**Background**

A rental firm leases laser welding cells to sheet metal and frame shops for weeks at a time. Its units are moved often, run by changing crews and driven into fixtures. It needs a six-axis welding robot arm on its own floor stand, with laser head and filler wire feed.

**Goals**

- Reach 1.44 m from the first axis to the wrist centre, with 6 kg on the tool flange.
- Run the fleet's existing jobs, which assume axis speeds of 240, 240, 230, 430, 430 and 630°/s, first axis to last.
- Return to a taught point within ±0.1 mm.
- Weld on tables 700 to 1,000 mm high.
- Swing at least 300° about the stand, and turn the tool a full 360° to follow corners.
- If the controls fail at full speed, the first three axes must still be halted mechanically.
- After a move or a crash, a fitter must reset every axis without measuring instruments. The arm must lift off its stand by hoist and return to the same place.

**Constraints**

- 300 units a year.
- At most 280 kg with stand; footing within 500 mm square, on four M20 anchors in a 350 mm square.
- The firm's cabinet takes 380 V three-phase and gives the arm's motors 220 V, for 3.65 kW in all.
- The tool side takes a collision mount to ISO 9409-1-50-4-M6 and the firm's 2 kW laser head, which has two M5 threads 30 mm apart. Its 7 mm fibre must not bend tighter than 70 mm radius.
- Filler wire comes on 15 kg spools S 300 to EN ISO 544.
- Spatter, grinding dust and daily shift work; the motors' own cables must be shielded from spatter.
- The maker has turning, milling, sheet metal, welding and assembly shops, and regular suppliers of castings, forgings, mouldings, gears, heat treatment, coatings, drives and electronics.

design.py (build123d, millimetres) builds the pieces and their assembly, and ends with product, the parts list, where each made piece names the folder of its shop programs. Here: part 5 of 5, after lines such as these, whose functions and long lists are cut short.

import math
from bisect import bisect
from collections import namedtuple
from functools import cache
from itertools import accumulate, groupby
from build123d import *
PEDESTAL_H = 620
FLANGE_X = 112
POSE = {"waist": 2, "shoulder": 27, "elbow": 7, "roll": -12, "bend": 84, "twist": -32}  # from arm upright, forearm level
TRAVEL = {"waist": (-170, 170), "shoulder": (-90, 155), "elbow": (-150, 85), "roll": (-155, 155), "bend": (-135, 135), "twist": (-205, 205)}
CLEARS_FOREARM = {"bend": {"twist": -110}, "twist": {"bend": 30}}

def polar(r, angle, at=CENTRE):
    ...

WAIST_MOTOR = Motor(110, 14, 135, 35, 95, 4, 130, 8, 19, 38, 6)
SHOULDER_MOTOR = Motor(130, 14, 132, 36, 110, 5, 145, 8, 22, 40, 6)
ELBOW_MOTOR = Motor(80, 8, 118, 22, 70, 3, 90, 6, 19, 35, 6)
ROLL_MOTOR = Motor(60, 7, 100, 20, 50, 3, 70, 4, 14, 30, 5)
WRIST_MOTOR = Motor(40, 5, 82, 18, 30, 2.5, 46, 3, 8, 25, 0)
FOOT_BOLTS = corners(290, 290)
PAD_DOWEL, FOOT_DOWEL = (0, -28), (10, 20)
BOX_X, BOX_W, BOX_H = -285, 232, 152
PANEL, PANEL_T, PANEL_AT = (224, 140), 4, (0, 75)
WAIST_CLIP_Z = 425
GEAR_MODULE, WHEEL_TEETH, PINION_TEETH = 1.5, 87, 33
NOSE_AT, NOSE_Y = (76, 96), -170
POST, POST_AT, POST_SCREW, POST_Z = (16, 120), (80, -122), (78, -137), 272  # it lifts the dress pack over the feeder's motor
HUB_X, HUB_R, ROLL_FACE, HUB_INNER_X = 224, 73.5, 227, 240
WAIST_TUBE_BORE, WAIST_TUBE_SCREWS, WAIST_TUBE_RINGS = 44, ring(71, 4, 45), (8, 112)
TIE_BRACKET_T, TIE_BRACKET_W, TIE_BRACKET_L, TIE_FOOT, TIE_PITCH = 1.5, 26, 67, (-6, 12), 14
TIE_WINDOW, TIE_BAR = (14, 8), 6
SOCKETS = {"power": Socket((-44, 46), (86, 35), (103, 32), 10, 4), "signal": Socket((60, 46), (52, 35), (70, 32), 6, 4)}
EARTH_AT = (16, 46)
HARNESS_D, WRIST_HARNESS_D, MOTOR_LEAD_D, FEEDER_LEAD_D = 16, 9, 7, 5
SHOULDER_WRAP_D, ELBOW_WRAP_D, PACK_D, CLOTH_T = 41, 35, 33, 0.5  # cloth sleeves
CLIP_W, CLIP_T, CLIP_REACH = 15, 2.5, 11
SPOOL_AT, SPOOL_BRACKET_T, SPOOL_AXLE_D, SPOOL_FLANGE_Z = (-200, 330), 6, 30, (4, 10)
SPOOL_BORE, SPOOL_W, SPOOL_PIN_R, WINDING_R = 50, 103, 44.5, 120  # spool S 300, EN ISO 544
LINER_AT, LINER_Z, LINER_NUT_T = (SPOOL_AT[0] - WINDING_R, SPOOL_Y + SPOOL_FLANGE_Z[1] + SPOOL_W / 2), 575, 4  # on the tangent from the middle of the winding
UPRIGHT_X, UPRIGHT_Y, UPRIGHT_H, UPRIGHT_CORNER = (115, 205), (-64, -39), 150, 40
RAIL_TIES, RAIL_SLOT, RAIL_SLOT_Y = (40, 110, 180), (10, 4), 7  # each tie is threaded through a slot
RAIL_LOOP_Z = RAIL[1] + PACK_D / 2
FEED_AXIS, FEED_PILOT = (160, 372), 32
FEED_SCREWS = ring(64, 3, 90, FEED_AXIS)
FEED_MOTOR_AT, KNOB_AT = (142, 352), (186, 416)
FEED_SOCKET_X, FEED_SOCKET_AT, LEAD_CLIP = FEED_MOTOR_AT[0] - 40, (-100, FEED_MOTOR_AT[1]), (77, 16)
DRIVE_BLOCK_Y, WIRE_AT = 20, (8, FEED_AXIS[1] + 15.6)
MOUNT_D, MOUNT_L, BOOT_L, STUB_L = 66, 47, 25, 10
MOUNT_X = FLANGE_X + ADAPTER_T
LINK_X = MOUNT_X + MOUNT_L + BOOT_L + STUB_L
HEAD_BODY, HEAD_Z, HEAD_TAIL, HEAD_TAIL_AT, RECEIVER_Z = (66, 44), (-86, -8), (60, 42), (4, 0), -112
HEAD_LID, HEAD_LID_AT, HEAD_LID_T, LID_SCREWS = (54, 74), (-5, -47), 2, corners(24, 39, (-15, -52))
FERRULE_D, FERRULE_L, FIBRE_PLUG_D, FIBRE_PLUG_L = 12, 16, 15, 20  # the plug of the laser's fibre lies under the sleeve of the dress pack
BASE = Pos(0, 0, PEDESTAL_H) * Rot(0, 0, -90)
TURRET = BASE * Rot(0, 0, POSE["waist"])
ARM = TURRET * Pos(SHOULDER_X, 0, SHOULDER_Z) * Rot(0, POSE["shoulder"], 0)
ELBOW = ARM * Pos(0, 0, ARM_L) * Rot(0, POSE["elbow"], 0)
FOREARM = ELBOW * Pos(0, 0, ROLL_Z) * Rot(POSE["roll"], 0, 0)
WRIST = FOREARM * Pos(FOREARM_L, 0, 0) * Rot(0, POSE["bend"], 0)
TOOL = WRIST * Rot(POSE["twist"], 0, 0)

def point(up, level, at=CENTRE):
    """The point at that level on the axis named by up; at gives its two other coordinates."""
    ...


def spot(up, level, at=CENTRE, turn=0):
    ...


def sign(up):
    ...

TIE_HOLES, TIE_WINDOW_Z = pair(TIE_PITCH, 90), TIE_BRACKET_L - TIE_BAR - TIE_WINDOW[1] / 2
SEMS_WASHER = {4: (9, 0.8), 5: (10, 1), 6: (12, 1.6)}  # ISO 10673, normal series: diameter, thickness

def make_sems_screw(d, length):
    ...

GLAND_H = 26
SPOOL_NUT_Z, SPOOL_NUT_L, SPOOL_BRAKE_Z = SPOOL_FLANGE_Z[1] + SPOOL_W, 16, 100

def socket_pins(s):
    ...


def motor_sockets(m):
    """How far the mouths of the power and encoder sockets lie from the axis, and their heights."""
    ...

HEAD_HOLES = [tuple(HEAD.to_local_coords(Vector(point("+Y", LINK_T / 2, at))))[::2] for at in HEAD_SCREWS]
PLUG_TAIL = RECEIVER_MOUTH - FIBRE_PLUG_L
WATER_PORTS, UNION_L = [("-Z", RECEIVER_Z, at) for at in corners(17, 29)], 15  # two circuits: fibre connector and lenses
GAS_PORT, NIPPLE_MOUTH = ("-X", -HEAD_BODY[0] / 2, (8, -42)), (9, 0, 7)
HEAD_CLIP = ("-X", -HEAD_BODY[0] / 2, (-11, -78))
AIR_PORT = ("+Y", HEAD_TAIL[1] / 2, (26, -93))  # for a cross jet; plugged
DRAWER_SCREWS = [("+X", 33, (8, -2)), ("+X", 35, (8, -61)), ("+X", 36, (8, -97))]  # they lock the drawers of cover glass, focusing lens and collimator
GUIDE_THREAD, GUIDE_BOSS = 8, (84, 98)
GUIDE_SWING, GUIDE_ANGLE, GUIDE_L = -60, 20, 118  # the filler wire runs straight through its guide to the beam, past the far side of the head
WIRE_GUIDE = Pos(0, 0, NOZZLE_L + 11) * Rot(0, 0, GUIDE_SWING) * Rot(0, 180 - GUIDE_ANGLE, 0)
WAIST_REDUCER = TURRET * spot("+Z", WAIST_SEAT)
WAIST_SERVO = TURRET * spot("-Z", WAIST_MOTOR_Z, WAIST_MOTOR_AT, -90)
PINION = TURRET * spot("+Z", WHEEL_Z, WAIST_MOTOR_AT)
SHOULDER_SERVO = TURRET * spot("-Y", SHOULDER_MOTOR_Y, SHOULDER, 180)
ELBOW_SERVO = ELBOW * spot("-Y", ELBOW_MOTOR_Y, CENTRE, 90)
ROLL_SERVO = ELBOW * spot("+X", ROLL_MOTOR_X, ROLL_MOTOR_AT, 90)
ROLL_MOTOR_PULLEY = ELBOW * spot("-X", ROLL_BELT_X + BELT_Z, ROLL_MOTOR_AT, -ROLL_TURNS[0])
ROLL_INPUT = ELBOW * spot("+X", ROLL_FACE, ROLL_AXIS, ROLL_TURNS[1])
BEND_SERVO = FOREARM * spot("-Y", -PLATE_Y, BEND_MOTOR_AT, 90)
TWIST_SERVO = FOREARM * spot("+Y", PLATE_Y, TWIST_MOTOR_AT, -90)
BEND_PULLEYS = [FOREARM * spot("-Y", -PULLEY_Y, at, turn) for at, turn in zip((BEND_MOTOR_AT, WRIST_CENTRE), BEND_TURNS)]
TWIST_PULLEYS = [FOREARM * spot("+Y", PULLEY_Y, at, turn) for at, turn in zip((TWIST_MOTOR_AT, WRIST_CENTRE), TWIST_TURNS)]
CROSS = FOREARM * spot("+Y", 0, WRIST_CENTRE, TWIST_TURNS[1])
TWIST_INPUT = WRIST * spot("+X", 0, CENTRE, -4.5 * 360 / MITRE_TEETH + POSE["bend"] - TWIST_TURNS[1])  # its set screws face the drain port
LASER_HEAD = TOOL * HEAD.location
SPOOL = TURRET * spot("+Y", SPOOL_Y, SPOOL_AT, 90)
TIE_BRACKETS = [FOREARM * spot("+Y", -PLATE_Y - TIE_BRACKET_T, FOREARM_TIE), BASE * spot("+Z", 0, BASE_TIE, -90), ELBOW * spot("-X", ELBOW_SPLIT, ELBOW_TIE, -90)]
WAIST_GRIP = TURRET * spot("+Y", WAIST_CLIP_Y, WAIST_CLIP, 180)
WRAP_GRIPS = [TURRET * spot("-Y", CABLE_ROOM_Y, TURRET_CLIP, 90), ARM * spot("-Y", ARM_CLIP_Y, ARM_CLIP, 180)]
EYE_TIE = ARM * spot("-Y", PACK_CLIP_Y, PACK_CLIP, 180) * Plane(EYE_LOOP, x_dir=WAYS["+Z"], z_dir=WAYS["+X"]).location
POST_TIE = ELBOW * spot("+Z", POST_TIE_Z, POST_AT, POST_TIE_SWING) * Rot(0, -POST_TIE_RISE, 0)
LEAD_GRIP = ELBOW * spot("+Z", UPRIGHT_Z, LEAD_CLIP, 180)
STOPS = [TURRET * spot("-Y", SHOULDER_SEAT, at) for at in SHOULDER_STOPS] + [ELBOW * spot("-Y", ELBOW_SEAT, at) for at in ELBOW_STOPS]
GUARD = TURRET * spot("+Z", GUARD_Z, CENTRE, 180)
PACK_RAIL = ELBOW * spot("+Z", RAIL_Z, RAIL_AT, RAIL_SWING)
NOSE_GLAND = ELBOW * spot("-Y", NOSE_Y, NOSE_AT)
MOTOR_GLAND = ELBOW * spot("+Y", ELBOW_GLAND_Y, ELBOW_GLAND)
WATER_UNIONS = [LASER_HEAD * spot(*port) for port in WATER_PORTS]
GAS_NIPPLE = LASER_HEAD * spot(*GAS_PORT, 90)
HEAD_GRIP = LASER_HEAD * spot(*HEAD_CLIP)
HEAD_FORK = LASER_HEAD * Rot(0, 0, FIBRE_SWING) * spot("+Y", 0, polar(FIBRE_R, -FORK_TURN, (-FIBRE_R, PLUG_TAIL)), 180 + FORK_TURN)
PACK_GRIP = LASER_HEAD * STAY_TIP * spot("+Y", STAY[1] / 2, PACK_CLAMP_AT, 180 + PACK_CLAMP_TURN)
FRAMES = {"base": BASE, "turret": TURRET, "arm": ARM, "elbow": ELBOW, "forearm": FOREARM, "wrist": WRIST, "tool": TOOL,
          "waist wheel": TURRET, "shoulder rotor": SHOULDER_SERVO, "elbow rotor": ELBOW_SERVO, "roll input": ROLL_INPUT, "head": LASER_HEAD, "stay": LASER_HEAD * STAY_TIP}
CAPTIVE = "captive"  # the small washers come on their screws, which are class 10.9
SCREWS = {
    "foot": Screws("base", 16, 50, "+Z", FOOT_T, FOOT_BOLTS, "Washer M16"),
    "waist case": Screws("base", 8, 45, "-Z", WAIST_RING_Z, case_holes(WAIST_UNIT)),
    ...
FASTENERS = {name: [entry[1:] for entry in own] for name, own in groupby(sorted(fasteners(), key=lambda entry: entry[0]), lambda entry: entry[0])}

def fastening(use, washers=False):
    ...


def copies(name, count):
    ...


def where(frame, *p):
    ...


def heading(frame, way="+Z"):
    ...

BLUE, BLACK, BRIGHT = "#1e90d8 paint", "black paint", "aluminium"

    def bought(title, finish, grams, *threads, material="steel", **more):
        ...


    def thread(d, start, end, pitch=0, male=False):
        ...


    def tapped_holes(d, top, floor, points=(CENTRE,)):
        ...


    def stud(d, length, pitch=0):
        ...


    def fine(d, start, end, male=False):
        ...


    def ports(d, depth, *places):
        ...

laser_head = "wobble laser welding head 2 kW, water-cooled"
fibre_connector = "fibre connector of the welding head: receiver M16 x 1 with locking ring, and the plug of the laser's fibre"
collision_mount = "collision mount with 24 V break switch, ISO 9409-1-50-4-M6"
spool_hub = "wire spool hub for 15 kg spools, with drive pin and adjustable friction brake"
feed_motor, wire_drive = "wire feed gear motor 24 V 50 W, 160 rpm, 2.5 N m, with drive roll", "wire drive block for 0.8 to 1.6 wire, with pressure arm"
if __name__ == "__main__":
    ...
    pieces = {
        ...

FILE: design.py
        "Edge bush": bought(f"nbr push-in bush for a {WAIST_TUBE_BORE + 1} bore, with a rounded mouth", "black rubber", 10, material="rubber"),
        "Spool axle": bought(spool_hub, "zinc steel", 520, *tapped_holes(12, 0, 24)),
        "Spool hub": bought(spool_hub, "black plastic", 240, thread(SPOOL_BORE, (0, 0, SPOOL_NUT_Z + SPOOL_NUT_L + 3), (0, 0, SPOOL_NUT_Z - 6), 3, True), material="nylon"),
        "Spool nut": bought(f"hand nut M{SPOOL_BORE} x 3 for a wire spool hub", "black plastic", 55, thread(SPOOL_BORE, (0, 0, 0), (0, 0, SPOOL_NUT_L), 3), material="nylon"),
        "Conduit fitting": bought(f"straight conduit fitting M32 x 1.5 for {ELBOW_WRAP_D} outside, nylon", "grey plastic", 22, stud(32, 10, 1.5), material="nylon"),
        "Motor gland": bought("nylon harness gland with dome nut, M20 x 1.5", "black plastic", 12, stud(20, 10, 1.5), material="nylon"),
        "Liner fitting": bought("bulkhead fitting M12 x 1.5 for a wire conduit", "black plastic", 6, stud(12, 10, 1.5), material="nylon"),
        "Liner nut": bought("lock nut M12 x 1.5, nickel-plated brass", "zinc steel", 5, thread(12, (0, 0, 0), (0, 0, LINER_NUT_T), 1.5), material="brass"),
        "Collision mount": bought(collision_mount, BRIGHT, 450, material="aluminium"),
        "Collision mount cap": bought(collision_mount, "black plastic", 250, *tapped_holes(8, LINK_X - MOUNT_X, LINK_X - MOUNT_X - 16), material="aluminium"),
        "Laser head": bought(laser_head, "#b8242c paint", 640, *[thread(5, (x, -HEAD_BODY[1] / 2, z), (x, 10 - HEAD_BODY[1] / 2, z)) for x, z in HEAD_HOLES],
                             fine(24, HEAD_Z[1], HEAD_Z[1] - 10), fine(16, RECEIVER_Z, RECEIVER_Z + 10), *ports(5, 5.5, *WATER_PORTS, GAS_PORT, AIR_PORT), *ports(4, 8, *DRAWER_SCREWS[1:]), *ports(6, 12, HEAD_CLIP),
                             *ports(3, 8, *[("+Y", HEAD_BODY[1] / 2 + HEAD_LID_T, at) for at in LID_SCREWS]), material="aluminium"),
        "Head service plate": bought(laser_head, BRIGHT, 12, material="aluminium"),
        "Head barrel": bought("focus lens barrel f 150 with cover glass drawer for a laser welding head, M24 x 1", "#86202e paint", 150, fine(24, HEAD_Z[1], HEAD_Z[1] - 8, True), fine(16, 61, 50),
                              *ports(4, 8, DRAWER_SCREWS[0]), material="aluminium"),
        "Head collar": bought("nozzle holder M16 x 1, with an arm for the filler guide", "steel", 100, fine(16, 61, 53, True), fine(12, 86, 94, True),
                              thread(GUIDE_THREAD, *[where(WIRE_GUIDE, 0, 0, z) for z in GUIDE_BOSS], 1)),
        "Filler guide": bought(f"brass filler guide of a laser welding head, bore 1.8, M{GUIDE_THREAD} x 1", "brass", 28, fine(GUIDE_THREAD, GUIDE_BOSS[1], 80, True), material="brass"),
        "Head nozzle": bought("copper laser welding nozzle, M12 x 1", "copper", 55, fine(12, 86, 96), material="copper"),
        "Fibre receiver": bought(fibre_connector, "steel", 20, fine(16, RECEIVER_Z, RECEIVER_Z + 8, True)),
        "Fibre plug": bought(fibre_connector, BLACK, 35),
        "Water union": bought("straight push-on fitting M5 with union nut for a 6 x 4 hose, nickel-plated", "chrome", 8, stud(5, 4), material="brass"),
        "Air port plug": bought("brass blanking plug M5 with hexagon head", "brass", 2.5, stud(5, 4), material="brass"),
        "Drawer screw": bought("knurled thumb screw M4 x 6 with collar, head 9, stainless", "chrome", 3.7, stud(4, 6)),
        "Head lid screw": {"bought": "ISO7380 M3x6", "finish": "chrome"},
        "Head nipple": bought("swivel elbow M5 for a 6 hose, nickel-plated", "chrome", 6, stud(5, 4), material="brass"),
        "Feeder motor": bought(feed_motor, BLACK, 1900, *[thread(6, point("+Y", UPRIGHT_Y[0], at), point("+Y", UPRIGHT_Y[0] - 14, at)) for at in FEED_SCREWS]),
        "Feed roll": bought(feed_motor, "steel", 120),
        "Feeder block": bought(wire_drive, BRIGHT, 900, thread(6, point("+Y", DRIVE_BLOCK_Y, KNOB_AT), point("+Y", DRIVE_BLOCK_Y - 16, KNOB_AT)), material="aluminium"),
        "Pressure knob": bought("sprung pressure knob of a wire drive, M6", "black plastic", 35, stud(6, 24), material="nylon"),
        "Feeder pressure arm": bought(wire_drive, "black plastic", 200, material="aluminium"),
        "Dowel": {"bought": "ISO2338 4x20"}, "Mount dowel": {"bought": "ISO2338 6x16"}, "Output dowel": {"bought": "ISO2338 3x8"}, "Foot dowel": {"bought": "ISO2338 {}x{}".format(*FOOT_DOWEL)},
        **{f"Set screw {size}": {"bought": f"ISO4026 {size}"} for size in ("M4x6", "M4x8", "M5x8")},
        **{name: {"bought": name.replace("Screw", "ISO4762").replace("Washer", "ISO7089")} for name in FASTENERS},
        **{f"Screw {size}": {"bought": f"ISO4762 {size}", "finish": BLUE} for size in ("M8x30", "M10x40", "M6x25", "M8x40")},  # painted with their joints
        **{f"Sems screw M{s.d}x{s.length}": bought(f"socket cap screw M{s.d} x {s.length} with a captive washer, ISO 10644", BLUE if use == "roll plate" else "zinc steel",
                                                   round(make_sems_screw(s.d, s.length).volume * 0.00785, 1), thread(s.d, (0, 0, -SEMS_WASHER[s.d][1]), (0, 0, -s.length), male=True))
           for use, s in SCREWS.items() if s.washer == CAPTIVE},
        "Earth lock washer": bought("serrated lock washer DIN6798 A4.3 for the earth lug, zinc steel", "zinc steel", 0.2),
        "Large washer M4": bought("large or penny washer ISO7093 M4, 12 x 1, zinc steel", "zinc steel", 0.8)}

    def first(*names):
        return [name if name[0] == "@" or name.rpartition("-")[2].isdigit() else f"{name}-1" for name in names]

    head_parts = first("Laser head", "Head barrel", "Head collar", "Head nozzle", "Filler guide", "Fibre receiver", "Fibre plug", "Head service plate", "Head nipple", "Air port plug",
                       *copies("Water union", len(WATER_PORTS)), *copies("Drawer screw", len(DRAWER_SCREWS)), *copies("Head lid screw", len(LID_SCREWS)))
    rail_ties = copies("Rail tie", len(RAIL_TIES))
    bodies = {
        "base": first("Base", "Waist reducer case"),
        "turret": first("Turret", "Waist reducer carrier", "Waist face O-ring", "Waist motor", "Waist motor O-ring", "Waist guide tube", *copies("Tube O-ring", 2), "Dust bush", "Harness clip", "Cable cover", "Conduit clip",
                        "Shoulder reducer case", "Shoulder pilot O-ring", "Shoulder seal", "Shoulder motor", *copies("Stop pin", 2), *copies("Stop sleeve", 2), *copies("Grease plug", 2), "Edge bush", "Harness guard",
                        "Set screw M4x6-8", "Box gland", "Spool bracket", "Spool axle", "Liner fitting", "Liner nut"),
        "arm": first("Lower arm", "Shoulder reducer carrier", "Shoulder face O-ring", "Elbow reducer carrier", "Elbow face O-ring", "Conduit clip-2", "Eye tie", "Grease plug-3", "Grease plug-5"),
        "elbow": first("Elbow housing", "Elbow cover", "Post", "Elbow reducer case", "Elbow pilot O-ring", "Elbow seal", "Elbow motor", "Conduit fitting", "Motor gland", "Tie bracket-3",
                       "Roll reducer case", "Roll motor plate", "Roll motor", "Roll belt", "Stop pin-3", "Stop pin-4", "Stop sleeve-3", "Stop sleeve-4", "Grease plug-4",
                       "Feeder foot", "Feeder upright", "Feeder motor", "Feeder block", "Feeder pressure arm", "Pressure knob", "Lead clip", "Pack rail", *rail_ties),
        "forearm": first("Forearm", "Right cover", "Left cover", "Roll flexspline", "Roll guide tube", "Harness duct", "Tie bracket", *copies("Wrist motor plate", 2), *copies("Wrist motor", 2),
                         "Bend belt", "Twist belt", "Bend reducer case", "Cheek bearing outer ring"),
        "wrist": first("Wrist housing", "Bend flexspline", "Trunnion", "Cheek bearing inner ring", "Cross bearing outer ring", "Pulley bearing outer ring", "Twist bearing outer ring", "Twist reducer case",
                       "Trunnion O-ring", "Bend O-ring", "Twist O-ring", "Cross seal", "Circlip", "Grease plug-7", "Grease plug-8"),
        "tool": first("Tool flange", "Twist flexspline", "Tool adapter", "Mount dowel", "Collision mount", "Collision mount cap", "Tool link", *copies("Dowel", 2), "Output dowel", "Angle plate", "Harness clip-2",
                      "Fibre stay", "Pack clamp", *head_parts),
        "waist wheel": first("Waist wheel", "Waist centre gear"),
        "waist rotor": first("Waist rotor", "Waist pinion", "Set screw M5x8"),
        "shoulder rotor": first("Shoulder rotor", "Shoulder input gear"),
        "elbow rotor": first("Elbow rotor", "Elbow input gear"),
        "roll input": first("Roll wave generator", "Roll pulley"),
        "roll rotor": first("Roll rotor", "Roll motor pulley", "Set screw M4x6-1"),
        "bend input": first("Bend wave generator", "Bend pulley", "Set screw M4x6-3"),
        "bend rotor": first("Wrist rotor-1", "Wrist pulley-1", "Set screw M4x6-2"),
        "twist input": first("Twist wave generator", "Twist shaft", "Mitre gear-2", "Twist shim", "Twist bearing inner ring", "Set screw M4x8", "Set screw M4x6-7"),
        "cross shaft": first("Cross shaft", "Mitre gear-1", "Cross shim", "Wrist pulley-3", "Cross bearing inner ring", "Pulley bearing inner ring", "Set screw M4x6-5", "Set screw M4x6-6"),
        "twist rotor": first("Wrist rotor-2", "Wrist pulley-2", "Set screw M4x6-4"),
        "feed roll": first("Feed roll"),
        "spool": first("Spool hub", "Spool nut")}
    for use, s in SCREWS.items():
        bodies["tool" if s.body in ("head", "stay") else s.body] += fastening(use) + fastening(use, washers=True)

    def hinge(name, on, frame, way="+Z", moves=None):
        limits = {"range": [end - POSE[name] for end in TRAVEL[name]]} if name in TRAVEL else {}
        if name in CLEARS_FOREARM:
            limits["after"] = {other: angle - POSE[other] for other, angle in CLEARS_FOREARM[name].items()}
        return {"name": name, "type": "hinge", "on": on, "moves": moves or name, "at": where(frame), "axis": heading(frame, way), **limits}

    def put(frame, way, travel, *names):
        return {"put": first(*names), "from": heading(frame, way), "travel": travel}

    def start(*names):
        return {"put": first(*names)}

    def group(name, *steps):
        return {"group": name, "steps": list(steps)}

    def tighten(use):
        s = SCREWS[use]
        return [put(FRAMES[s.body], s.up, s.length + 2, *names) for names in (fastening(use, washers=True), fastening(use)) if names]

    def stretched_on(*names):
        return {"put": first(*names), "in_place": "opened"}  # O-rings are closed, and stretched into their grooves

    def slipped_on(belt):
        return {"put": first(belt), "in_place": "wound"}  # belts are endless, and slipped over the pulleys while the motor plate is loose

    def sealed_reducer(name, gear):
        return start(f"{name} reducer case", f"{name} reducer carrier", f"{name} {gear}"), stretched_on(f"{name} pilot O-ring", f"{name} face O-ring")

    def wave_unit(name):
        return f"{name} reducer case", f"{name} flexspline", f"{name} wave generator"

    def rings(name):
        return f"{name} bearing inner ring", f"{name} bearing outer ring"

    def fit_hub(frame, way, hub, screw):
        return put(frame, way, 40, hub), put(frame, "+X", 10, screw)

    def sleeved_stop(k):
        return group(f"stop {k}", start(f"Stop pin-{k}"), put(STOPS[k - 1], "+Z", 20, f"Stop sleeve-{k}"))

    def wrist_drive(name, k, frame, pulleys, screw):
        return (group(f"{name} motor", start(f"Wrist motor-{k}", f"Wrist rotor-{k}"), put(frame, "+Z", 30, f"Wrist motor plate-{k}"), *tighten(f"{name} motor"),
                      *fit_hub(pulleys[0], "+Z", f"Wrist pulley-{k}", screw)),
                put(frame, "+Z", 130, f"@{name} motor"), slipped_on(f"{name.title()} belt"), *tighten(f"{name} plate"))

    order = [
        start("Floor plate"), put(BASE, "+Z", 30, "Column"), put(BASE, "+Z", 30, "Top plate"), put(BASE, "+Z", 30, *copies("Foot pad", 4)), put(BASE, "+Z", 15, *copies("Foot dowel", 2)),
        group("waist reducer", *sealed_reducer("Waist", "centre gear"), stretched_on("Waist land O-ring"), put(BASE, "+Z", 30, "Waist wheel"), *tighten("waist wheel")),
        group("guide tube", start("Waist guide tube"), stretched_on(*copies("Tube O-ring", 2)), put(BASE, "-Z", 15, "Edge bush")),
        group("base", start("Base"), put(BASE, "+Z", 60, "Stop dog"), put(BASE, "+Z", 60, *copies("Waist buffer", 2)), put(BASE, "+Z", 40, "Stop keeper"), *tighten("keeper"),
              put(BASE, "+Y", 20, "Grease plug-6")),
        group("bottom cover", start("Bottom cover"), put(BASE, "+Z", 20, "Tie bracket-2"), *tighten("base tie")),
        group("waist", start("Turret"), put(BASE, "-Z", 60, "@waist reducer"), *tighten("waist carrier"), put(BASE, "-Z", 150, "@guide tube"), *tighten("waist tube"),
              put(BASE, "-Z", 120, "@base"), *tighten("waist case"), put(BASE, "-Z", 80, "@bottom cover"), *tighten("bottom cover")),
        put(BASE, "+Z", 50, "@waist"),
        *[{"put": [name], "path": [[0, 0, SCREWS["foot"].length + 5], [200 * v for v in heading(BASE, (*at, 0))]]} for washers in (True, False) for name, at in zip(fastening("foot", washers), FOOT_BOLTS)],
        group("guard", start("Harness guard"), put(BASE, "+Z", 15, "Dust bush")),
        {"put": ["@guard"], "path": [[0, 0, 22], [250 * v for v in heading(TURRET, "-X")]]}, put(GUARD, "+X", 10, "Set screw M4x6-8"), put(BASE, "+Z", 20, "Grease plug-1"),
        group("waist motor", start("Waist motor", "Waist rotor"), *fit_hub(PINION, "-Z", "Waist pinion", "Set screw M5x8")),
        put(BASE, "+Z", 200, "Waist motor O-ring"), put(BASE, "+Z", 200, "@waist motor"), *tighten("waist motor"),
        put(TURRET, "-Y", 70, "Shoulder seal"), group("shoulder reducer", *sealed_reducer("Shoulder", "input gear")), put(TURRET, "-Y", 80, "@shoulder reducer"), *tighten("shoulder case"),
        *map(sleeved_stop, (1, 2, 3, 4)), put(TURRET, "-Y", 30, "@stop 1"), put(TURRET, "-Y", 30, "@stop 2"), put(TURRET, "+Y", 30, "Grease plug-2"),
        put(TURRET, "+Y", 240, "Shoulder motor", "Shoulder rotor"), *tighten("shoulder motor"), *tighten("shoulder input"),
        put(TURRET, "-Y", 60, "Lower arm"), *tighten("shoulder hub"), put(ARM, "-Y", 50, "Grease plug-3", "Grease plug-5"),
        group("elbow reducer", *sealed_reducer("Elbow", "input gear")),
        group("roll reducer", start(*wave_unit("Roll")), put(ELBOW, "-X", 20, "Roll pulley"), *tighten("roll pulley")),
        group("roll motor", start("Roll motor", "Roll rotor"), put(ELBOW, "+X", 40, "Roll motor plate"), *tighten("roll motor"), *fit_hub(ROLL_MOTOR_PULLEY, "-Z", "Roll motor pulley", "Set screw M4x6-1")),
        group("elbow", start("Elbow housing"), put(ELBOW, "-Y", 60, "Elbow seal"), put(ELBOW, "-Y", 180, "@elbow reducer"), *tighten("elbow case"),
              put(ELBOW, "-Y", 30, "@stop 3"), put(ELBOW, "-Y", 30, "@stop 4"), put(ELBOW, "+Y", 60, "Grease plug-4", "Motor gland"),
              put(ELBOW, "+Y", 120, "Elbow motor", "Elbow rotor"), *tighten("elbow motor"), *tighten("elbow input"), put(ELBOW, "-Y", 20, "Conduit fitting"),
              put(ELBOW, "+X", 90, "@roll reducer"), *tighten("roll case"), put(ELBOW, "-X", 130, "@roll motor"), slipped_on("Roll belt"), *tighten("roll plate")),
        put(ELBOW, "+Y", 60, "@elbow"), *tighten("elbow hub"),
        group("forearm", start("Forearm"), put(FOREARM, "+X", 350, "Roll guide tube")), put(FOREARM, "+X", 100, "@forearm"), *tighten("roll hub"),
        {"put": first("Harness duct"), "path": [[far * v for v in heading(FOREARM, way)] for far, way in ((9, "+X"), (100, "-Z"))]}, *tighten("duct"),
        group("bend reducer", start(*wave_unit("Bend")), put(WRIST, "+Y", 10, "Bend O-ring")),
        group("twist shaft", start("Twist shaft"), put(TWIST_INPUT, "-Z", 45, *rings("Twist")), put(TWIST_INPUT, "-Z", 30, "Twist shim"), *fit_hub(TWIST_INPUT, "-Z", "Mitre gear-2", "Set screw M4x6-7")),
        put(FOREARM, "+X", 130, "Wrist housing"), put(FOREARM, "-Y", 50, "@bend reducer"), *tighten("bend case"), *tighten("bend hub"),
        group("cross shaft", start("Cross shaft"), put(CROSS, "-Z", 60, *rings("Pulley"))),
        group("trunnion", start("Trunnion"), stretched_on("Trunnion O-ring"), put(CROSS, "+Z", 20, "Cross seal"), put(CROSS, "-Z", 15, *rings("Cross")),
              put(CROSS, "+Z", 60, "@cross shaft"), put(CROSS, "-Z", 30, "Cross shim"), *fit_hub(CROSS, "-Z", "Mitre gear-1", "Set screw M4x6-6")),
        put(WRIST, "+Y", 80, "@trunnion"), put(WRIST, "+Y", 50, *rings("Cheek")), *tighten("trunnion"), *tighten("cheek bearing"),  # the bearing centres the trunnion in its play before it is screwed tight
        put(WRIST, "+X", 100, "@twist shaft"), put(WRIST, "+X", 50, "Circlip"), put(WRIST, "+X", 20, "Twist O-ring"), put(WRIST, "+X", 50, *wave_unit("Twist")), *tighten("twist case"),
        put(TWIST_INPUT, "+X", 55, "Set screw M4x8"), put(WRIST, "+Z", 15, "Grease plug-7"), put(WRIST, "-Z", 15, "Grease plug-8"),
        group("flange", start("Tool flange"), put(TOOL, "-X", 20, "Output dowel"), put(TOOL, "+X", 15, "Dowel-2")), put(TOOL, "+X", 30, "@flange"), *tighten("flange"),
        *fit_hub(BEND_PULLEYS[1], "+Z", "Bend pulley", "Set screw M4x6-3"), *fit_hub(TWIST_PULLEYS[1], "+Z", "Wrist pulley-3", "Set screw M4x6-5"),
        *wrist_drive("bend", 1, BEND_SERVO, BEND_PULLEYS, "Set screw M4x6-2"),
        put(TURRET, "-Y", 80, *copies("Conduit clip", 2)), *tighten("turret clip"), *tighten("arm clip"), put(TURRET, "+Y", 40, "Harness clip"), *tighten("waist clip"),
        put(ELBOW, "-X", 40, "Tie bracket-3"), *tighten("elbow tie"), put(FOREARM, "-Y", 85, "Tie bracket-1"), *tighten("forearm tie"),
        *wrist_drive("twist", 2, TWIST_SERVO, TWIST_PULLEYS, "Set screw M4x6-4"),
        group("connector plate", start("Connector plate"), put(BASE, "-X", 20, "Base socket", "Signal socket"), *tighten("sockets"), *tighten("earth"),
              put(BASE, "+X", 20, *copies("Standoff", 4)), *tighten("standoffs"), put(BASE, "+X", 20, "Battery board"), *tighten("board")),
        put(BASE, "-X", 60, "@connector plate"), *tighten("connector plate"),
        put(TURRET, "-Y", 60, "Cable cover"), *tighten("cable cover"), put(TURRET, "-Y", 15, "Box gland"),
        put(ELBOW, "-X", 110, "Elbow cover"), *tighten("elbow cover"), put(ELBOW, "+Z", 15, "Post"), *tighten("spare earth"),
        put(FOREARM, "-Y", 40, "Right cover"), *tighten("right cover"), put(FOREARM, "+Y", 40, "Left cover"), *tighten("left cover"),
        group("spool holder", start("Spool bracket"), put(TURRET, "+Y", 20, "Spool axle", "Spool hub"), *tighten("spool axle"), put(TURRET, "+Z", 20, "Liner fitting"), put(TURRET, "-Z", 15, "Liner nut")),
        put(TURRET, "+Y", 60, "@spool holder"), *tighten("spool bracket"), put(TURRET, "+Y", 25, "Spool nut"),
        group("feeder bracket", start("Feeder foot"), put(ELBOW, "+Z", 20, "Feeder upright"), *tighten("upright")),
        put(ELBOW, "+Z", 30, "@feeder bracket"), *tighten("feeder foot"), put(ELBOW, "+Z", 20, "Lead clip"), *tighten("lead clip"),
        put(ELBOW, "-Y", 100, "Feeder motor", "Feed roll"), put(ELBOW, "+Y", 80, "Feeder block", "Feeder pressure arm"), *tighten("feeder"), put(ELBOW, "+Y", 30, "Pressure knob"),
        put(TOOL, "+X", 20, "Tool adapter"), *tighten("adapter"), put(TOOL, "+X", 20, "Mount dowel"), put(TOOL, "+X", 20, "Collision mount", "Collision mount cap"), *tighten("mount"),
        put(TOOL, "+X", 15, "Dowel"), put(TOOL, "+X", 25, "Tool link"), *tighten("link"),
        group("head", start("Laser head", "Head service plate"), *[put(LASER_HEAD, "+Z", 45, name) for name in ("Head barrel", "Head collar")], put(LASER_HEAD, "+Z", 15, "Head nozzle"), put(LASER_HEAD, "-Z", 15, "Fibre receiver"),
              put(LASER_HEAD * WIRE_GUIDE, "+Z", 90, "Filler guide"), put(GAS_NIPPLE, "+Z", 10, "Head nipple"), put(LASER_HEAD, "-Z", 10, *copies("Water union", len(WATER_PORTS))),
              put(LASER_HEAD, "+Y", 10, "Air port plug", *copies("Head lid screw", len(LID_SCREWS))), put(LASER_HEAD, "+X", 10, *copies("Drawer screw", len(DRAWER_SCREWS))),
              put(TOOL, "+Y", 20, "Angle plate"), put(TOOL, "+Y", 20, "Fibre stay"), *tighten("head")), put(TOOL, "+Z", 40, "@head"), *tighten("pivot"), *tighten("angle"),
        put(ARM, "-Y", 20, "Eye tie"), *tighten("arm tie"), put(ELBOW, "+Z", 20, "Pack rail"), *tighten("rail"), {"put": rail_ties, "in_place": "threaded"},
        put(LASER_HEAD, "-Z", FERRULE_L + 10, "Fibre plug"), put(HEAD_GRIP, "+Z", 20, "Harness clip-2"), *tighten("head clip"),
        put(PACK_GRIP, "+Z", 20, "Pack clamp"), *tighten("pack clamp")]

    # Supplies, all from the cabinet (380 V three-phase), which holds the amplifiers and the safety relay; its stop buttons cut motors and brakes:
    #   220 V three-phase from one amplifier an axis, through the power socket: J1 5 A, J2 6 A, J3 4 A, J4 2.8 A, J5 and J6 1.1 A, three times that at peak
    #   24 V 3.2 A from six brake outputs, through the power socket
    #   5 V 0.7 A and six RS-485 pairs, through the signal socket and the battery board, each by a screened cable to its encoder
    #   the screens end on the board, which earths them through its four pillars and passes them on to the cabinet
    #   3.6 V 0.4 mA from the board's lithium cell, in the same cables
    #   24 V 2.5 A from the feeder's output, through the power socket
    #   15 V 1 A for the head's wobble motor and the 24 V stop loop through the collision switch, in the dress pack
    def socket_end(copy, by, frame, p, out, row=None):
        return {"on": copy, "by": by, "at": where(frame, *p), "out": heading(frame, out), **({"row": heading(frame, row)} if row else {})}

    def motor_ends(axis, copy, m, frame, side=None, **more):
        reach, heights = motor_sockets(m)
        if side:
            plugs = [socket_end(copy, by, frame, (reach, 7 * sign(side), z), side, "+Z") for by, z in zip(("Micro-Fit 2x3", "Nano-Fit 2x4"), heights)]
        else:
            plugs = [socket_end(copy, by, frame, (reach, 0, z), "+X") for by, z in zip(("M17 7", "M12 8"), heights)]
        return {f"{kind}{axis}": {**plug, "keyed": "by the length of its branch", **more} for kind, plug in zip(("motor", "encoder"), plugs)}

    def contacts(copy, s):
        frame, pins = BASE * spot("+X", BOX_X - PANEL_T + 12, s.at), [*socket_pins(s), (s.cutout[0] / 2 - 3, 0)]  # the last is the earth contact
        return {**socket_end(copy, "ferrule", frame, (), "+Z"), "keyed": "by the size of its housing", "pins": {str(pin): where(frame, *at, 0) for pin, at in enumerate(pins, 1)}}  # crimp contacts

    def hold(frame, p, along, **by):
        return {**by, "at": where(frame, *p), "along": heading(frame, along)}

    def in_clip(copy, frame, d):
        return hold(frame, (CLIP_REACH + d / 2, 0, d / 2 + CLIP_T + 0.2), "+Y", by=copy)

    def in_gland(copy, frame):
        return hold(frame, (0, 0, GLAND_H - 8), "+Z", by=copy)

    def across_bracket(k, d, along):
        return hold(TIE_BRACKETS[k - 1], (TIE_FOOT[1] + d / 2, 0, TIE_BRACKET_L - TIE_BAR / 2), along, tie=f"Tie bracket-{k}")

    def led(frame, *points):
        return [where(frame, *p) for p in points]

    def covered(cover, *via):
        return {"via": list(via), "cover": cover}

    axes = {1: ("AWG18", 5, 0.8), 2: ("AWG18", 6, 0.9), 3: ("AWG20", 4, 0.6), 4: ("AWG22", 2.8, 0.3), 5: ("AWG22", 1.1, 0.3), 6: ("AWG22", 1.1, 0.3)}  # wire, amps of motor and brake
    data_lines = [f"{line}{axis}" for axis in axes for line in ("SDP", "SDN")]

    def motor_wires(axis, size, amps, brake):
        cores = [("U", size, "red", amps), ("V", size, "white", amps), ("W", size, "black", amps), ("PE", size, "green-yellow", 0), ("BRAKE", "AWG24", "brown", brake), ("RETURN", "AWG24", "blue", brake)]
        return [[f"{net}{axis}", f"power.{6 * axis - 6 + pin}", f"motor{axis}.{pin}", f"{gauge} PTFE flex {colour}", load] for pin, (net, gauge, colour, load) in enumerate(cores, 1)]

    def cable(kind, d, start, end, *cores):
        return {"kind": kind, "d": d, "from": start, "to": end, **({"cores": [[net, str(pin), str(pin), colour, amps] for pin, (net, colour, amps) in enumerate(cores, 1)]} if cores else {})}

    def cloth(colour, d):
        return f"{colour} sleeve {d - 2 * CLOTH_T:g}"

    # Over the waist the wires and cables lie loose in a sleeve, over the roll loose in closed castings. They twist along the axis: 170 degrees in 375, 155 degrees in 315; the torsion cable bears 500 degrees a metre
    arm_harness = {  # inside the castings
        "name": "Arm", "after": fastening("elbow tie")[-1],
        "ends": {"power": contacts("Base socket-1", SOCKETS["power"]), "earth": socket_end("Connector plate-1", "ring M4", BASE, point("+X", BOX_X, EARTH_AT), "-Z", "+X"),
                 **{f"board{axis}": {"board": "Battery board-1", "ref": f"J{axis}", "keyed": "by a numbered sleeve"} for axis in axes},
                 **motor_ends(1, "Waist motor-1", WAIST_MOTOR, WAIST_SERVO), **motor_ends(2, "Shoulder motor-1", SHOULDER_MOTOR, SHOULDER_SERVO),
                 **motor_ends(3, "Elbow motor-1", ELBOW_MOTOR, ELBOW_SERVO, fitted_in_place=True), **motor_ends(4, "Roll motor-1", ROLL_MOTOR, ROLL_SERVO, "-Y"),
                 **motor_ends(5, "Wrist motor-1", WRIST_MOTOR, BEND_SERVO, "+Y"), **motor_ends(6, "Wrist motor-2", WRIST_MOTOR, TWIST_SERVO, "-Y"),
                 "feeder": {**socket_end("Feeder motor-1", "M12 4", ELBOW, point("+X", FEED_SOCKET_X, FEED_SOCKET_AT), "-X"), "after": fastening("feeder")[-1], "fitted_in_place": True}},
        "holds": {"base_fork": hold(BASE, (-160, 0, 68), "+X"), "base_tie": across_bracket(2, HARNESS_D, (0, 1, -0.25)),
                  "waist_clip": in_clip("Harness clip-1", WAIST_GRIP, HARNESS_D), "turret_fork": hold(TURRET, (0, 0, WAIST_CLIP_Z + 22), "+Z"),
                  **{name: in_clip(f"Conduit clip-{k + 1}", WRAP_GRIPS[k], SHOULDER_WRAP_D) for k, name in enumerate(("turret_clip", "lower_clip"))},
                  "nose": in_gland("Conduit fitting-1", NOSE_GLAND), "elbow_fork": hold(ELBOW, point("+Y", -128, NOSE_AT), "+Y"),
                  "motor_gland": in_gland("Motor gland-1", MOTOR_GLAND), "roll_fork": hold(TIE_BRACKETS[2], (TIE_FOOT[1] + 6, 6, -5), "+Z"),
                  "elbow_tie": hold(TIE_BRACKETS[2], (TIE_FOOT[1] + WRIST_HARNESS_D / 2, (TIE_BRACKET_W - TIE_BAR) / 2, TIE_WINDOW_Z), "+Z", tie="Tie bracket-3"),
                  "forearm_tie": {**across_bracket(1, WRIST_HARNESS_D, "-Y"), "after": "Tie bracket-1"},
                  "lead_clip": {**in_clip("Lead clip-1", LEAD_GRIP, FEEDER_LEAD_D), "after": "Lead clip-1"}},
        "runs": [["power", 165, "base_fork"], ["earth", 185, "base_fork"], *[[f"board{axis}", 170, "base_fork"] for axis in axes], ["base_fork", 37, "base_tie"],
                 covered("sleeve", "base_tie", 540, *led(BASE, (-88, 0, 40), (-42, 0, 20), (-4, 0, 50), (0, 0, 110), (0, 0, 300)), "waist_clip", 22, "turret_fork"),
                 covered("sleeve", "turret_fork", 305, *led(TURRET, (-12, 35, 478), (-35, 105, 420), (-62, 150, 345)), "motor1"),
                 ["turret_fork", 295, *led(TURRET, (-20, 35, 485), (-55, 110, 440), (-80, 150, 385)), "encoder1"],
                 covered("sleeve", "turret_fork", 170, *led(TURRET, (-2, 35, 485), (-8, 90, 465)), "motor2"),
                 ["turret_fork", 230, *led(TURRET, (-6, 40, 497), (-10, 125, 470)), "encoder2"],

                 covered("braid", "turret_fork", 535, *led(TURRET, (-12, -32, 488), (-24, -68, 440), (-24, -70, 330), (-40, -76, 255), (-90, -100, 224), (-132, -140, 218), (-108, -190, 232)), "turret_clip"),
                 covered(cloth("grey", SHOULDER_WRAP_D), "turret_clip", 520, *led(TURRET, (55, -192, 272), (114, -192, 325), (155, -190, 425)), *led(ARM, (-32, -175, 85)), "lower_clip"),
                 covered(cloth("grey", ELBOW_WRAP_D), "lower_clip", 645, *led(ARM, (-56, -156, 330), (-42, -154, 490)), *led(ELBOW, (-36, -190, -45), (-15, -235, 25), (45, -245, 80)), "nose"),
                 ["nose", 60, "elbow_fork"],
                 covered("sleeve", "elbow_fork", 198, *led(ELBOW, (80, -30, 94)), "motor_gland"),
                 covered("sleeve", "motor_gland", 150, *led(ELBOW, (52, 112, 108), (20, 100, 135)), "motor3"),
                 covered("sleeve", "motor_gland", 198, *led(ELBOW, (62, 125, 92), (42, 150, 130), (8, 128, 132)), "encoder3"),
                 covered(cloth("black", FEEDER_LEAD_D), "motor_gland", 315, *led(ELBOW, (70, 100, 100), (76, 106, 170), (72, 98, 240), (66, 62, 298)), "lead_clip",
                         165, *led(ELBOW, (52, -30, 316), (28, -70, 340), (36, -96, 351)), "feeder"),
                 covered("sleeve", "roll_fork", 125, *led(ELBOW, (42, -32, 175), (48, -24, 215), (56, -36, 238)), "motor4"),
                 ["roll_fork", 140, *led(ELBOW, (30, -32, 178), (22, -20, 215), (27, -32, 236)), "encoder4"],
                 ["elbow_fork", 145, *led(ELBOW, (90, -85, 108), (100, -55, 140)), "roll_fork"], ["roll_fork", 63, "elbow_tie"],
                 ["elbow_tie", 492, *led(ELBOW, (-33, -19, 178), (-5, 0, 200), (140, 0, 200), (300, 0, 200)), *led(FOREARM, (330, 0, 25)), "forearm_tie"],
                 ["forearm_tie", 195, *led(FOREARM, (318, 0, 98), (292, 12, 104), (320, 36, 106), (365, 16, 106)), "motor5"],
                 ["forearm_tie", 280, *led(FOREARM, (318, 0, 98), (285, -8, 104), (264, 16, 106), (295, 38, 106), (365, 28, 105)), "encoder5"],
                 ["forearm_tie", 150, *led(FOREARM, (318, 0, 98), (295, -12, 98), (288, 2, 110), (315, 4, 108)), "motor6"],
                 ["forearm_tie", 230, *led(FOREARM, (318, 2, 98), (288, 16, 102), (262, -2, 98), (272, -28, 98), (305, -30, 102)), "encoder6"]],
        "wires": [["PE", "power.41", "earth.1", "1.5 mm2 green-yellow"], *[wire for axis, rating in axes.items() for wire in motor_wires(axis, *rating)],
                  ["FEED+", "power.37", "feeder.1", "AWG22 PTFE flex orange", 2.5], ["FEED-", "power.38", "feeder.3", "AWG22 PTFE flex violet", 2.5]],
        "cables": [cable("3x2x0.14 screened torsion robot cable", 4, f"board{axis}", f"encoder{axis}", ("+5V", "red", 0.12), ("GND", "black", 0.12), (f"SDP{axis}", "blue", 0.02),
                         (f"SDN{axis}", "white", 0.02), ("VBAT", "orange", 0.001), ("GND", "brown", 0.001), ("SHIELD", "drain", 0)) for axis in axes]}
    signal_link = {
        "name": "Signal link", "after": fastening("board")[-1],
        "ends": {"signal": contacts("Signal socket-1", SOCKETS["signal"]), "board": {"board": "Battery board-1", "ref": "J7"}},
        "runs": [covered("twisted", "signal", 175, *led(BASE, (-232, 70, 50), (-222, 86, 82), (-236, 66, 112)), "board")],
        "wires": [[net, f"signal.{pin}", f"board.{pin}", f"AWG24 {colour}", 0.7 if pin < 3 else 0.02]
                  for pin, (net, colour) in enumerate(zip(("+5V", "GND", *data_lines, "SHIELD"), ("red", "black", *("blue", "white") * 6, "grey")), 1)]}

    water = ("water_in", "water_out", "lens_water_in", "lens_water_out")
    floor_to_turret = (-470, -300, -460), (-330, -430, -570), (-120, -400, -570), (20, -280, -400), (40, -260, -110), (70, -260, 105), (110, -255, 319)
    beside_forearm = (410, 255, 410), (485, 425, 285), (670, 370, 230)  # the slack for the wrist hangs to the left, in a loop as wide as the fibre needs
    rail_pitch = RAIL_TIES[1] - RAIL_TIES[0]
    dress_pack = {
        "name": "Dress pack",
        "ends": {"cell": {"by": "open", "at": where(BASE, -480, -60, 260 - PEDESTAL_H), "out": heading(BASE, "-Y")},  # it goes on to the laser source, the chiller and the gas
                 "fibre": {**socket_end("Fibre receiver-1", "fitting", LASER_HEAD, (0, 0, PLUG_TAIL), "-Z"), "drawn": "Fibre plug-1"},
                 **{name: socket_end(f"Water union-{k + 1}", "fitting", WATER_UNIONS[k], (0, 0, UNION_L), "+Z") for k, name in enumerate(water)},
                 "gas": socket_end("Head nipple-1", "fitting", GAS_NIPPLE, NIPPLE_MOUTH, "+X"),
                 "wobble": socket_end("Laser head-1", "lead", LASER_HEAD, (21, -4, RECEIVER_Z - 6), "-Z"),
                 "earth": socket_end("Laser head-1", "lead", LASER_HEAD, (23, 7, RECEIVER_Z - 6), "-Z"),
                 "switch": socket_end("Collision mount cap-1", "lead", TOOL, (MOUNT_X + 24, 0, MOUNT_D / 2 + 15), "+Z")},
        "holds": {"arm_tie": hold(EYE_TIE, (0, 0, 0), "+Y", by="Eye tie-1"), "post_tie": hold(POST_TIE, (0, -(POST[0] + PACK_D) / 2 - 0.2, 0), "+X", tie="Post-1"),
                  **{f"rail_tie{k}": hold(PACK_RAIL, (x, 0, RAIL_LOOP_Z), "+X", by=f"Rail tie-{k}") for k, x in enumerate(RAIL_TIES, 1)},
                  "pack_clamp": in_clip("Pack clamp-1", PACK_GRIP, PACK_D), "head_fork": hold(HEAD_FORK, (0, 0, 0), "+Y"), "head_clip": in_clip("Harness clip-2", HEAD_GRIP, HARNESS_D)},
        "runs": [covered(cloth("black", PACK_D), "cell", 2100, *led(BASE, *floor_to_turret), *led(ARM, (-85, -240, 170)), "arm_tie", 655, "post_tie", 210,
                         "rail_tie1", rail_pitch, "rail_tie2", rail_pitch, "rail_tie3", 940, *led(ELBOW, *beside_forearm), "pack_clamp", 112.5, "head_fork"),
                 ["head_fork", 44.7, "fibre"], *[["head_fork", length, name] for name, length in zip((*water, "wobble", "earth"), (65, 63, 61, 62, 73, 78))],
                 covered(cloth("black", HARNESS_D), "head_fork", 120, *led(LASER_HEAD, (-24, 3, -130)), "head_clip"), ["head_clip", 27.4, "gas"],
                 ["head_clip", 105, *led(LASER_HEAD, (-50, 2, -50), (-66, 0, -30)), "switch"]],
        "wires": [["PE", "cell.3", "earth.1", "1.5 mm2 flex green-yellow"]],
        "cables": [cable("black laser fibre", 7, "cell", "fibre"), *[cable("black PU hose 6x4", 6, "cell", name) for name in (*water, "gas")],
                   {**cable("black 12x0.14 screened robot cable", 6.5, "cell", "wobble"), "amps": 1}, {**cable("black 2x0.25 robot cable", 4, "cell", "switch"), "amps": 0.1}]}

    def passing(body, p, way):
        return [body, where(FRAMES[body], *p), heading(FRAMES[body], way)]

    # Steel-lined Bowden conduits of the filler wire: spool holder to feeder, and from the feeder along the dress pack to the nozzle
    wire_conduits = [
        {"d": 12, "finish": "black rubber", "through": [
            passing("turret", (*LINER_AT, LINER_Z + SPOOL_BRACKET_T + GLAND_H), "+Z"), passing("turret", (-265, 170, 825), (0.4, -0.6, 0.68)), passing("turret", (50, -255, 1005), (0.75, 0.05, 0.64)),
            passing("elbow", (-110, -110, 350), (0.7, 0.45, 0.6)), passing("elbow", (95, *WIRE_AT), "+X")]},
        {"d": 9, "finish": "black rubber", "through": [
            passing("elbow", (222, *WIRE_AT), "+X"), passing("elbow", (295, 56, 424), (0.42, 0.65, 0.63)), passing("elbow", (398, 188, 428), (0.29, 0.91, -0.3)),
            passing("elbow", (429, 323, 374), (0.22, 0.88, -0.41)), passing("elbow", (486, 433, 312), (0.66, 0.6, -0.46)), passing("elbow", (611, 457, 259), (0.92, -0.34, -0.21)),
            passing("elbow", (712, 343, 250), (0.35, -0.93, -0.05)), ["tool", where(LASER_HEAD, -5, -85, -200), heading(LASER_HEAD, (0.08, 0.45, 0.89))],
            ["tool", where(LASER_HEAD, *polar(50, GUIDE_SWING), -15), heading(LASER_HEAD)],
            ["tool", where(LASER_HEAD * WIRE_GUIDE, 0, 0, GUIDE_L), heading(LASER_HEAD * WIRE_GUIDE, "-Z")]]}]

    product = {
        "name": "Six-axis welding robot arm",
        "yearly": 300,
        "pieces": pieces,
        "bodies": bodies,
        "joins": [["Column-1", "Floor plate-1", "weld"], ["Top plate-1", "Column-1", "weld"], *[[pad, "Top plate-1", "weld"] for pad in copies("Foot pad", 4)],
                  ["Shoulder seal-1", "Turret-1", "press"], ["Elbow seal-1", "Elbow housing-1", "press"], ["Dowel-1", "Collision mount cap-1", "press"], ["Mount dowel-1", "Tool adapter-1", "press"],
                  ["Cheek bearing inner ring-1", "Trunnion-1", "press"], ["Twist bearing inner ring-1", "Twist shaft-1", "press"], ["Roll guide tube-1", "Forearm-1", "press"],
                  *[[f"{name} bearing inner ring-1", "Cross shaft-1", "press"] for name in ("Cross", "Pulley")], ["Cross bearing outer ring-1", "Trunnion-1", "press"],
                  ["Cross seal-1", "Trunnion-1", "press"], ["Dust bush-1", "Harness guard-1", "press"], ["Edge bush-1", "Waist guide tube-1", "press"],
                  *[[buffer, "Base-1", "glue"] for buffer in copies("Waist buffer", 2)],  # only its end, to the abutment
                  ["Dowel-2", "Tool flange-1", "press"], ["Output dowel-1", "Tool flange-1", "press"], ["Foot dowel-1", "Foot pad-4", "press"], ["Foot dowel-2", "Foot pad-2", "press"],
                  *[[f"Stop sleeve-{k}", f"Stop pin-{k}", "press"] for k in range(1, len(STOPS) + 1)],
                  *[[tie, "Pack rail-1", "tie"] for tie in rail_ties]],
        "joints": [hinge("waist", "base", TURRET, "+Z", "turret"), hinge("shoulder", "turret", ARM, "+Y", "arm"), hinge("elbow", "arm", ELBOW, "+Y"),
                   hinge("roll", "elbow", FOREARM * Pos(ROLL_FACE, 0, 0), "+X", "forearm"), hinge("bend", "forearm", WRIST, "+Y", "wrist"), hinge("twist", "wrist", TOOL * Pos(FLANGE_X, 0, 0), "+X", "tool"),
                   hinge("waist wheel", "turret", WAIST_REDUCER), hinge("waist rotor", "turret", PINION),
                   hinge("shoulder rotor", "turret", SHOULDER_SERVO, "-Z"), hinge("elbow rotor", "elbow", ELBOW_SERVO, "-Z"),
                   hinge("roll input", "elbow", ROLL_INPUT), hinge("roll rotor", "elbow", ROLL_SERVO),
                   hinge("bend input", "forearm", BEND_PULLEYS[1], "-Z"), hinge("bend rotor", "forearm", BEND_SERVO, "-Z"),
                   hinge("twist input", "wrist", TWIST_INPUT), hinge("cross shaft", "wrist", CROSS), hinge("twist rotor", "forearm", TWIST_SERVO),
                   hinge("feed roll", "elbow", ELBOW * spot("+Y", 0, FEED_AXIS)), {**hinge("spool", "turret", SPOOL), "holds_by": first("Spool axle", "Spool hub")}],
        "couples": [{"follows": "waist wheel", "drive": "waist", "ratio": 31.54, "between": first("Waist centre gear", "Waist reducer carrier"), "unit": True},
                    {"follows": "waist rotor", "drive": "waist wheel", "ratio": -WHEEL_TEETH / PINION_TEETH, "between": first("Waist pinion", "Waist wheel")},
                    {"follows": "shoulder rotor", "drive": "shoulder", "ratio": 121, "between": first("Shoulder input gear", "Shoulder reducer carrier"), "unit": True},
                    {"follows": "elbow rotor", "drive": "elbow", "ratio": -105, "between": first("Elbow input gear", "Elbow reducer carrier"), "unit": True},
                    *[{"follows": f"{name.lower()} input", "drive": name.lower(), "ratio": -50, "between": first(f"{name} wave generator", f"{name} flexspline"), "unit": True} for name in ("Roll", "Bend", "Twist")],
                    {"follows": "roll rotor", "drive": "roll input", "between": first("Roll motor pulley", "Roll pulley"), "belt": "Roll belt-1"},
                    {"follows": "bend rotor", "drive": "bend input", "between": first("Wrist pulley-1", "Bend pulley"), "belt": "Bend belt-1"},
                    {"follows": "cross shaft", "drive": "twist input", "ratio": -1, "between": copies("Mitre gear", 2)},
                    {"follows": "twist rotor", "drive": "cross shaft", "between": ["Wrist pulley-2", "Wrist pulley-3"], "belt": "Twist belt-1"}],  # this rotor also turns once with each turn of the bend
        "drives": [{"joint": "waist", "by": first("Waist motor", "Waist rotor"), "rated": 280, "peak": 840, "speed": 240, "brake": True},
                   {"joint": "shoulder", "by": first("Shoulder motor", "Shoulder rotor"), "rated": 510, "peak": 1500, "speed": 240, "brake": True},
                   {"joint": "elbow", "by": first("Elbow motor", "Elbow rotor"), "rated": 210, "peak": 610, "speed": 230, "brake": True},
                   {"joint": "roll", "by": first("Roll motor", "Roll rotor"), "rated": 68, "peak": 200, "speed": 430, "brake": True},
                   {"joint": "bend", "by": ["Wrist motor-1", "Wrist rotor-1"], "rated": 16, "peak": 44, "speed": 430, "brake": True},
                   {"joint": "twist", "by": ["Wrist motor-2", "Wrist rotor-2"], "rated": 7, "peak": 23, "speed": 630, "brake": True, "with": "bend"},
                   {"joint": "feed roll", "by": first("Feeder motor", "Feed roll"), "rated": 2.5, "peak": 6, "speed": 960}],
        "tools": [{"on": "Tool flange-1", "at": where(TOOL, FLANGE_X, 0, 0), "payload_kg": 6}],
        "harnesses": [arm_harness, signal_link, dress_pack],
        "cables": wire_conduits,
        "order": order,
        "show": [{"move": {"waist": -150, "shoulder": -30, "elbow": -15, "roll": 35, "bend": -40, "twist": 40}, "seconds": 1.4},
                 {"move": {"waist": -8, "shoulder": 6, "elbow": -2, "roll": 18, "bend": -8, "twist": 35}, "seconds": 1.3},
                 {"move": {"waist": 22, "shoulder": 6, "elbow": -2, "roll": -10, "bend": -8, "twist": -35, "feed roll": 1080}, "seconds": 2.8, "steady": True},
                 {"move": {"waist": 0, "shoulder": 0, "elbow": 0, "roll": 0, "bend": 0, "twist": 0}, "seconds": 1}],
        "stands": False,
        "mounted": ["Floor plate-1"],
        "spec": {"grams": 235000, "volts": 220, "watts": 3650}}
